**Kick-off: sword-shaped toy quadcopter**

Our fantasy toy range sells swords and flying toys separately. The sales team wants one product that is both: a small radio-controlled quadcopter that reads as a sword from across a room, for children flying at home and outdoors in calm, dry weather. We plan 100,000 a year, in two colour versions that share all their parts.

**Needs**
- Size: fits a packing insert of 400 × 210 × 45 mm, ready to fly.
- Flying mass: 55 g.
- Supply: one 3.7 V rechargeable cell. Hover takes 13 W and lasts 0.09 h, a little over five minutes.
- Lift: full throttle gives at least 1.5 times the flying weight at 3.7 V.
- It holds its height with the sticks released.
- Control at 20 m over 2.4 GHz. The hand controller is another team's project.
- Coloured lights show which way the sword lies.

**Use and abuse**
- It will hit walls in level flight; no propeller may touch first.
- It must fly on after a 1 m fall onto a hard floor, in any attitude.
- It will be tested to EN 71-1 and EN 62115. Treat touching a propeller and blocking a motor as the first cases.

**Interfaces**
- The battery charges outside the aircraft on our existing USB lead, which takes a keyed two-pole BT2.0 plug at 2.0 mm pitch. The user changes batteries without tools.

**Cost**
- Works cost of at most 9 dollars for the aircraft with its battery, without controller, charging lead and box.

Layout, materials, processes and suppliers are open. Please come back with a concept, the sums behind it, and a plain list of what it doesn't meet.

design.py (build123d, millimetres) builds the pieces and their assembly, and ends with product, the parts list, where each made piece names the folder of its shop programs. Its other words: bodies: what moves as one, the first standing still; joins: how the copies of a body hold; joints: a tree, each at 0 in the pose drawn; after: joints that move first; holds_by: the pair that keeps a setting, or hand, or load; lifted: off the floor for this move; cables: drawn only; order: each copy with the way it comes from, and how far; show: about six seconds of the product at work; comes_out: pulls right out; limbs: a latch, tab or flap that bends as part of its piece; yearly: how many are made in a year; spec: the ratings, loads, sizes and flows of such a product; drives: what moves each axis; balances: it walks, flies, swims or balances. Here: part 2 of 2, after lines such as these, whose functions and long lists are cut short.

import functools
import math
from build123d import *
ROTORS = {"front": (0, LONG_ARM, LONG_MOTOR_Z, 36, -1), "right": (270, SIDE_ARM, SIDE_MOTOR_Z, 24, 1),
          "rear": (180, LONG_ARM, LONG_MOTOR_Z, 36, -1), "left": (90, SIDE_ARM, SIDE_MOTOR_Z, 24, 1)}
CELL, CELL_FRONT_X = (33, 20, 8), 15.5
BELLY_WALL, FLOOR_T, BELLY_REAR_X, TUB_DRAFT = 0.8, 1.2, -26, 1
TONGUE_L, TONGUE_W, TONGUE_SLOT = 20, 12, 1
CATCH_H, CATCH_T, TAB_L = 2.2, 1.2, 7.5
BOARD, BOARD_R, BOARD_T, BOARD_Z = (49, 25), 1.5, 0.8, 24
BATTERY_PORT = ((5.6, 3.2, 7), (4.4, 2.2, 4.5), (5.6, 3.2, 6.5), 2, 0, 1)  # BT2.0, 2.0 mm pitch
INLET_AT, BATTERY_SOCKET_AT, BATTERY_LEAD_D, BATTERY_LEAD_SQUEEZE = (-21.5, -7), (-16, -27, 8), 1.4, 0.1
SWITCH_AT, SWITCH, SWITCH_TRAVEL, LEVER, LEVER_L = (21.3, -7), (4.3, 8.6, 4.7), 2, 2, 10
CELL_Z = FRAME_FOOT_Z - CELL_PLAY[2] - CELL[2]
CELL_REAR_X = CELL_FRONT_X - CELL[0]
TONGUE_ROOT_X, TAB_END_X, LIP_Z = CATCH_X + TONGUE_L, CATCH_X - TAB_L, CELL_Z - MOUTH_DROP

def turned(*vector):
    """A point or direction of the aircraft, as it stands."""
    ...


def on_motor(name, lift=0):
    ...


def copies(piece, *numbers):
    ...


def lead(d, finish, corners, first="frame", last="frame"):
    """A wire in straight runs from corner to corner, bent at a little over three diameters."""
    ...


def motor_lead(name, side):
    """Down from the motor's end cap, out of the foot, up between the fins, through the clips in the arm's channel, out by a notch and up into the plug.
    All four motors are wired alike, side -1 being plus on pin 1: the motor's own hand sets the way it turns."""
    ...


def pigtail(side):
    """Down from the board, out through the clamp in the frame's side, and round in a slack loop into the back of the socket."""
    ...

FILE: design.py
def battery_lead(side):
    """Out of the cell's rear end beside the catch, and round in a slack loop into the plug."""
    (x, y, z), pole = BATTERY_SOCKET_AT, side * BATTERY_PORT[3] / 2
    plug_x, exit_y, exit_z = x - BATTERY_PORT[0][2] - BATTERY_PORT[2][2], pole - TONGUE_W / 2 - 1.5, CELL_Z + CELL[2] / 2
    loop_x = plug_x - 6.5 - pole
    corners = [(CELL_REAR_X, exit_y, exit_z), (loop_x, exit_y, exit_z), (loop_x, y - pole, z), (plug_x, y - pole, z)]
    return lead(BATTERY_LEAD_D, "red rubber" if side > 0 else "black rubber", corners, "battery", "battery plug")


MOTOR = "coreless brushed DC motor 7 x 20, {}, 3.7 V 1.4 A, 17000 rpm/V, 0.43 ohm, 1 mm shaft, {} leads 26 AWG"
MOTOR_CW, MOTOR_CCW = MOTOR.format("clockwise", "red and blue"), MOTOR.format("anticlockwise", "white and black")
POWER_SWITCH = "slide switch SPDT 8.6 x 4.3, 12 V 0.3 A, 10 mm lever"
HANDS = {"front": "CW-1", "right": "CCW-1", "rear": "CW-2", "left": "CCW-2"}
CANS, SHAFTS, PROPELLERS = ({name: f"{piece} {hand}" for name, hand in HANDS.items()} for piece in ("Motor can", "Motor rotor", "Propeller"))
LAMPS = ["Green lamp-1", "Red lamp-1", *copies("Blue lamp", 1, 2)]
UNDER_BOARD = [*copies("Motor socket", 1, 2, 3, 4), *LAMPS]
UP, DOWN = [0, 0, 1], [0, 0, -1]
PLUG_PULL, CATCH_BEND = 8, 7.5
BATTERY_TRAVEL = CELL_FRONT_X - TAB_END_X + 0.5  # free of the tub and its catch; from there it drops out


def spin(seconds, **turns):
    return {"move": {f"{name} rotor": 360 * ROTORS[name][4] * n for name, n in turns.items()}, "seconds": seconds, "steady": True}


product = {
    "name": "Sword quadcopter",
    "yearly": 100000,
    "pieces": {
        "Sword body": {"folder": "sword_body", "material": "foam", "finish": "#2b2b2d plastic"},
        "Frame": {"folder": "frame", "material": "PP", "finish": "black plastic"},
        "Pod cover": {"folder": "pod_cover", "material": "PP", "finish": "black plastic"},
        "Belly tray": {"folder": "belly_tray", "material": "PP", "finish": "black plastic"},
        "Propeller CW": {"folder": "propeller_cw", "material": "PP", "finish": "black plastic"},
        "Propeller CCW": {"folder": "propeller_ccw", "material": "PP", "finish": "black plastic"},
        "Flight board": {"folder": "flight_board", "material": "FR4", "finish": "green plastic"},
        "Barometer pad": {"folder": "barometer_pad", "material": "foam", "finish": "dark grey plastic"},
        "Motor can CW": {"bought": MOTOR_CW, "material": "steel", "finish": "blackened steel", "grams": 2.9},
        "Motor rotor CW": {"bought": MOTOR_CW, "material": "steel", "finish": "steel", "grams": 0.5},
        "Motor can CCW": {"bought": MOTOR_CCW, "material": "steel", "finish": "blackened steel", "grams": 2.9},
        "Motor rotor CCW": {"bought": MOTOR_CCW, "material": "steel", "finish": "steel", "grams": 0.5},
        "Battery": {"bought": "lithium polymer cell 802030 in a shrink sleeve, 3.7 V 350 mAh 30C, with protection board and thermistor", "material": "aluminium", "finish": "aluminium", "grams": 9.8},
        "Battery plug": {"bought": "BT2.0 plug, 2 poles at 2.0 mm, keyed, 9 A, 15 A in bursts", "material": "PA6", "finish": "white plastic", "grams": 0.25},
        "Battery socket": {"bought": "BT2.0 socket on 45 mm leads, 2 poles at 2.0 mm, keyed, 9 A, 15 A in bursts", "material": "PA6", "finish": "white plastic", "grams": 0.55},
        "Motor plug": {"bought": "PicoBlade plug, 2 poles at 1.25 mm, keyed, 2.5 A on 26 AWG", "material": "PA6", "finish": "white plastic", "grams": 0.04},
        "Motor socket": {"bought": "PicoBlade board socket, 2 poles at 1.25 mm, keyed, 2.5 A", "material": "PA6", "finish": "white plastic", "grams": 0.06},
        "Switch case": {"bought": POWER_SWITCH, "material": "steel", "finish": "nickel", "grams": 0.3},
        "Switch slider": {"bought": POWER_SWITCH, "material": "PA6", "finish": "black plastic", "grams": 0.1},
        "Green lamp": {"bought": "green LED, 3 mm, 20 mA, legs formed", "material": "resin", "finish": "#8cf000 plastic", "grams": 0.11},
        "Red lamp": {"bought": "red LED, 3 mm, 20 mA, legs formed", "material": "resin", "finish": "#ff2418 plastic", "grams": 0.11},
        "Blue lamp": {"bought": "blue LED, 3 mm, 20 mA, legs formed", "material": "resin", "finish": "#10c8ff plastic", "grams": 0.11},
        "Barometer": {"bought": "pressure sensor BMP280, 2.5 x 2 x 0.95, 2.5 V", "material": "steel", "finish": "nickel", "grams": 0.02},
        "Aerial": {"bought": "2.4 GHz wire aerial, 31 mm", "material": "copper", "finish": "light grey plastic", "grams": 0.04},
        "Screw": {"bought": "TAPPING 1.7x5", "finish": "blackened steel"},
    },
    "bodies": {"frame": ["Frame-1"], **{f"{name} rotor": [SHAFTS[name], PROPELLERS[name]] for name in ROTORS},
               "switch": ["Switch slider-1"], "battery": ["Battery-1"], "battery plug": ["Battery plug-1"]},
    "joins": [*[[can, "Frame-1", "press"] for can in CANS.values()],
              *[[PROPELLERS[name], SHAFTS[name], "press"] for name in ROTORS],
              *[[f"Motor plug-{n}", f"Motor socket-{n}", "press"] for n in range(1, 5)],  # these plugs have a friction lock and pull out by hand
              *[[part, "Flight board-1", "solder"] for part in [*UNDER_BOARD, "Switch case-1", "Barometer-1", "Aerial-1"]],
              ["Barometer pad-1", "Flight board-1", "glue"]],
    "joints": [*[{"name": f"{name} rotor", "type": "hinge", "on": "frame", "moves": f"{name} rotor", "at": list(on_motor(name).position), "axis": UP} for name in ROTORS],
               {"name": "switch", "type": "slide", "on": "frame", "moves": "switch", "at": turned(*SWITCH_AT, BOARD_Z - SWITCH[2]), "axis": turned(0, -1, 0), "range": [0, SWITCH_TRAVEL],
                "holds_by": ["Switch slider-1", "Switch case-1"]},
               {"name": "battery plug", "type": "slide", "on": "frame", "moves": "battery plug", "at": turned(*BATTERY_SOCKET_AT), "axis": turned(-1, 0, 0),
                "range": [0, PLUG_PULL], "comes_out": True, "lifted": True, "holds_by": ["Battery plug-1", "Battery socket-1"]},
               {"name": "battery", "type": "slide", "on": "frame", "moves": "battery", "at": [0, 0, CELL_Z + CELL[2] / 2], "axis": turned(-1, 0, 0), "range": [0, BATTERY_TRAVEL],
                "comes_out": True, "lifted": True, "after": {"battery plug": PLUG_PULL, "catch": CATCH_BEND}, "holds_by": ["Battery-1", "Belly tray-1"]}],  # it slides clear, then drops out
    "limbs": [{"name": "catch", "of": "Belly tray-1", "box": [[TAB_END_X - 0.5, -TONGUE_W / 2 - 0.3, LIP_Z - 2 * BELLY_WALL], [TONGUE_ROOT_X, TONGUE_W / 2 + 0.3, CELL_Z + CATCH_H + 0.5]],
               "at": turned(TONGUE_ROOT_X, 0, CELL_Z - FLOOR_T / 2), "axis": turned(0, -1, 0), "range": [0, CATCH_BEND]}],
    # Direct drive, 0.56 mN m per amp over 0.17 A of friction; a propeller gives 27 g for 1.2 mN m at 32000 rpm. Hover: 24400 rpm, 0.7 mN m, 1.4 A.
    # With 0.08 ohm in cell, protection and leads and 0.065 in each stage, the 2.1 A limit sets the peak on a cell from 3.5 V up: 1.08 mN m at 30400 rpm, which lifts 1.5 times the weight
    "drives": [{"joint": f"{name} rotor", "by": [CANS[name], SHAFTS[name]], "rated": 0.0007, "peak": 0.00108, "speed": 182000, "brake": False} for name in ROTORS],
    "balances": True,
    # Rails
    #   VBAT  3.7 V, 2.8 V at full throttle on a spent cell; 3.5 A in hover, 8.5 A at the limit: protected cell (10.5 A) > BT2.0 plug and socket > pigtail > J1; feeds the four motors
    #   VSW   3.7 V, 0.1 A: VBAT through the slide switch SW1; feeds the regulator and the lamps
    #   +2V5  2.5 V, 50 mA of 300: regulator U5; feeds processor U1, inertial sensor U2, radio U3 and barometer U4
    # Loads
    #   rear, right, left, front motor: low-side MOSFETs Q1 to Q4 (5.7 A) with flywheel diodes (2 A) and 20 milliohm shunts > J2 to J5 (2.5 A) > two leads in the arm's channel
    #   four lamps: Q5 and a resistor each > their own legs, soldered into the board
    #   inertial sensor and barometer on I2C, radio on SPI with its wire aerial, cell voltage and the four shunts on analogue inputs: all on the board
    # Limit: a blocked motor would draw 7 A. The processor reads each shunt in every pulse, shortens the pulses to hold each motor to 2.1 A, and stops all four when one is stalled for 0.2 s
    # Stop: the radio's stop command or a lost link ends the pulses; with SW1 off, pull-down resistors hold all four gates low
    "cables": [*[motor_lead(name, side) for name in ROTORS for side in (1, -1)], *[wire(side) for wire in (pigtail, battery_lead) for side in (1, -1)]],
    # All goes in from above, each motor with its plug hanging through the foot; then the frame is turned over once for the leads and the belly tray
    "order": [{"put": ["Frame-1"]},
              *[{"put": [CANS[name], SHAFTS[name]], "from": UP, "travel": 30} for name in ROTORS],
              {"group": "board", "steps": [{"put": ["Flight board-1"]},
                                           {"put": UNDER_BOARD, "from": DOWN, "travel": 10},
                                           {"put": ["Switch case-1", "Switch slider-1"], "from": DOWN, "travel": 10},
                                           {"put": ["Barometer-1", "Aerial-1"], "from": UP, "travel": 10},
                                           {"put": ["Barometer pad-1"], "from": UP, "travel": 10}]},
              {"put": ["@board"], "from": UP, "travel": 30},
              {"put": copies("Screw", 5, 6), "from": UP, "travel": 20},
              {"put": copies("Motor plug", 1, 2, 3, 4), "from": DOWN, "travel": 20},
              {"put": ["Battery socket-1"], "from": DOWN, "travel": 20},
              {"put": ["Belly tray-1"], "from": DOWN, "travel": 20},
              {"put": copies("Screw", 7, 8, 9, 10), "from": DOWN, "travel": 20},
              {"put": ["Sword body-1"], "from": UP, "travel": 40},
              {"put": ["Pod cover-1"], "from": UP, "travel": 15},
              {"put": copies("Screw", 1, 2, 3, 4), "from": UP, "travel": 15},
              {"put": list(PROPELLERS.values()), "from": UP, "travel": 20},
              {"put": ["Battery-1"], "path": [turned(-BATTERY_TRAVEL, 0, 0), [0, 0, -20]]},
              {"put": ["Battery plug-1"], "from": turned(-1, 0, 0), "travel": PLUG_PULL}],
    "show": [{"light": True, "seconds": 0.5},
             spin(1, front=1, right=1, rear=1, left=1),
             spin(1.2, front=3, right=4, rear=5, left=4),
             spin(1.2, front=6, right=6, rear=8, left=8),
             spin(1.2, front=10, right=8, rear=12, left=10),
             spin(1.2, front=13, right=11, rear=15, left=13)],
    "spec": {"size": [180, 375, 40], "grams": 55, "volts": 3.7, "watts": 13, "run_hours": 0.09},
}
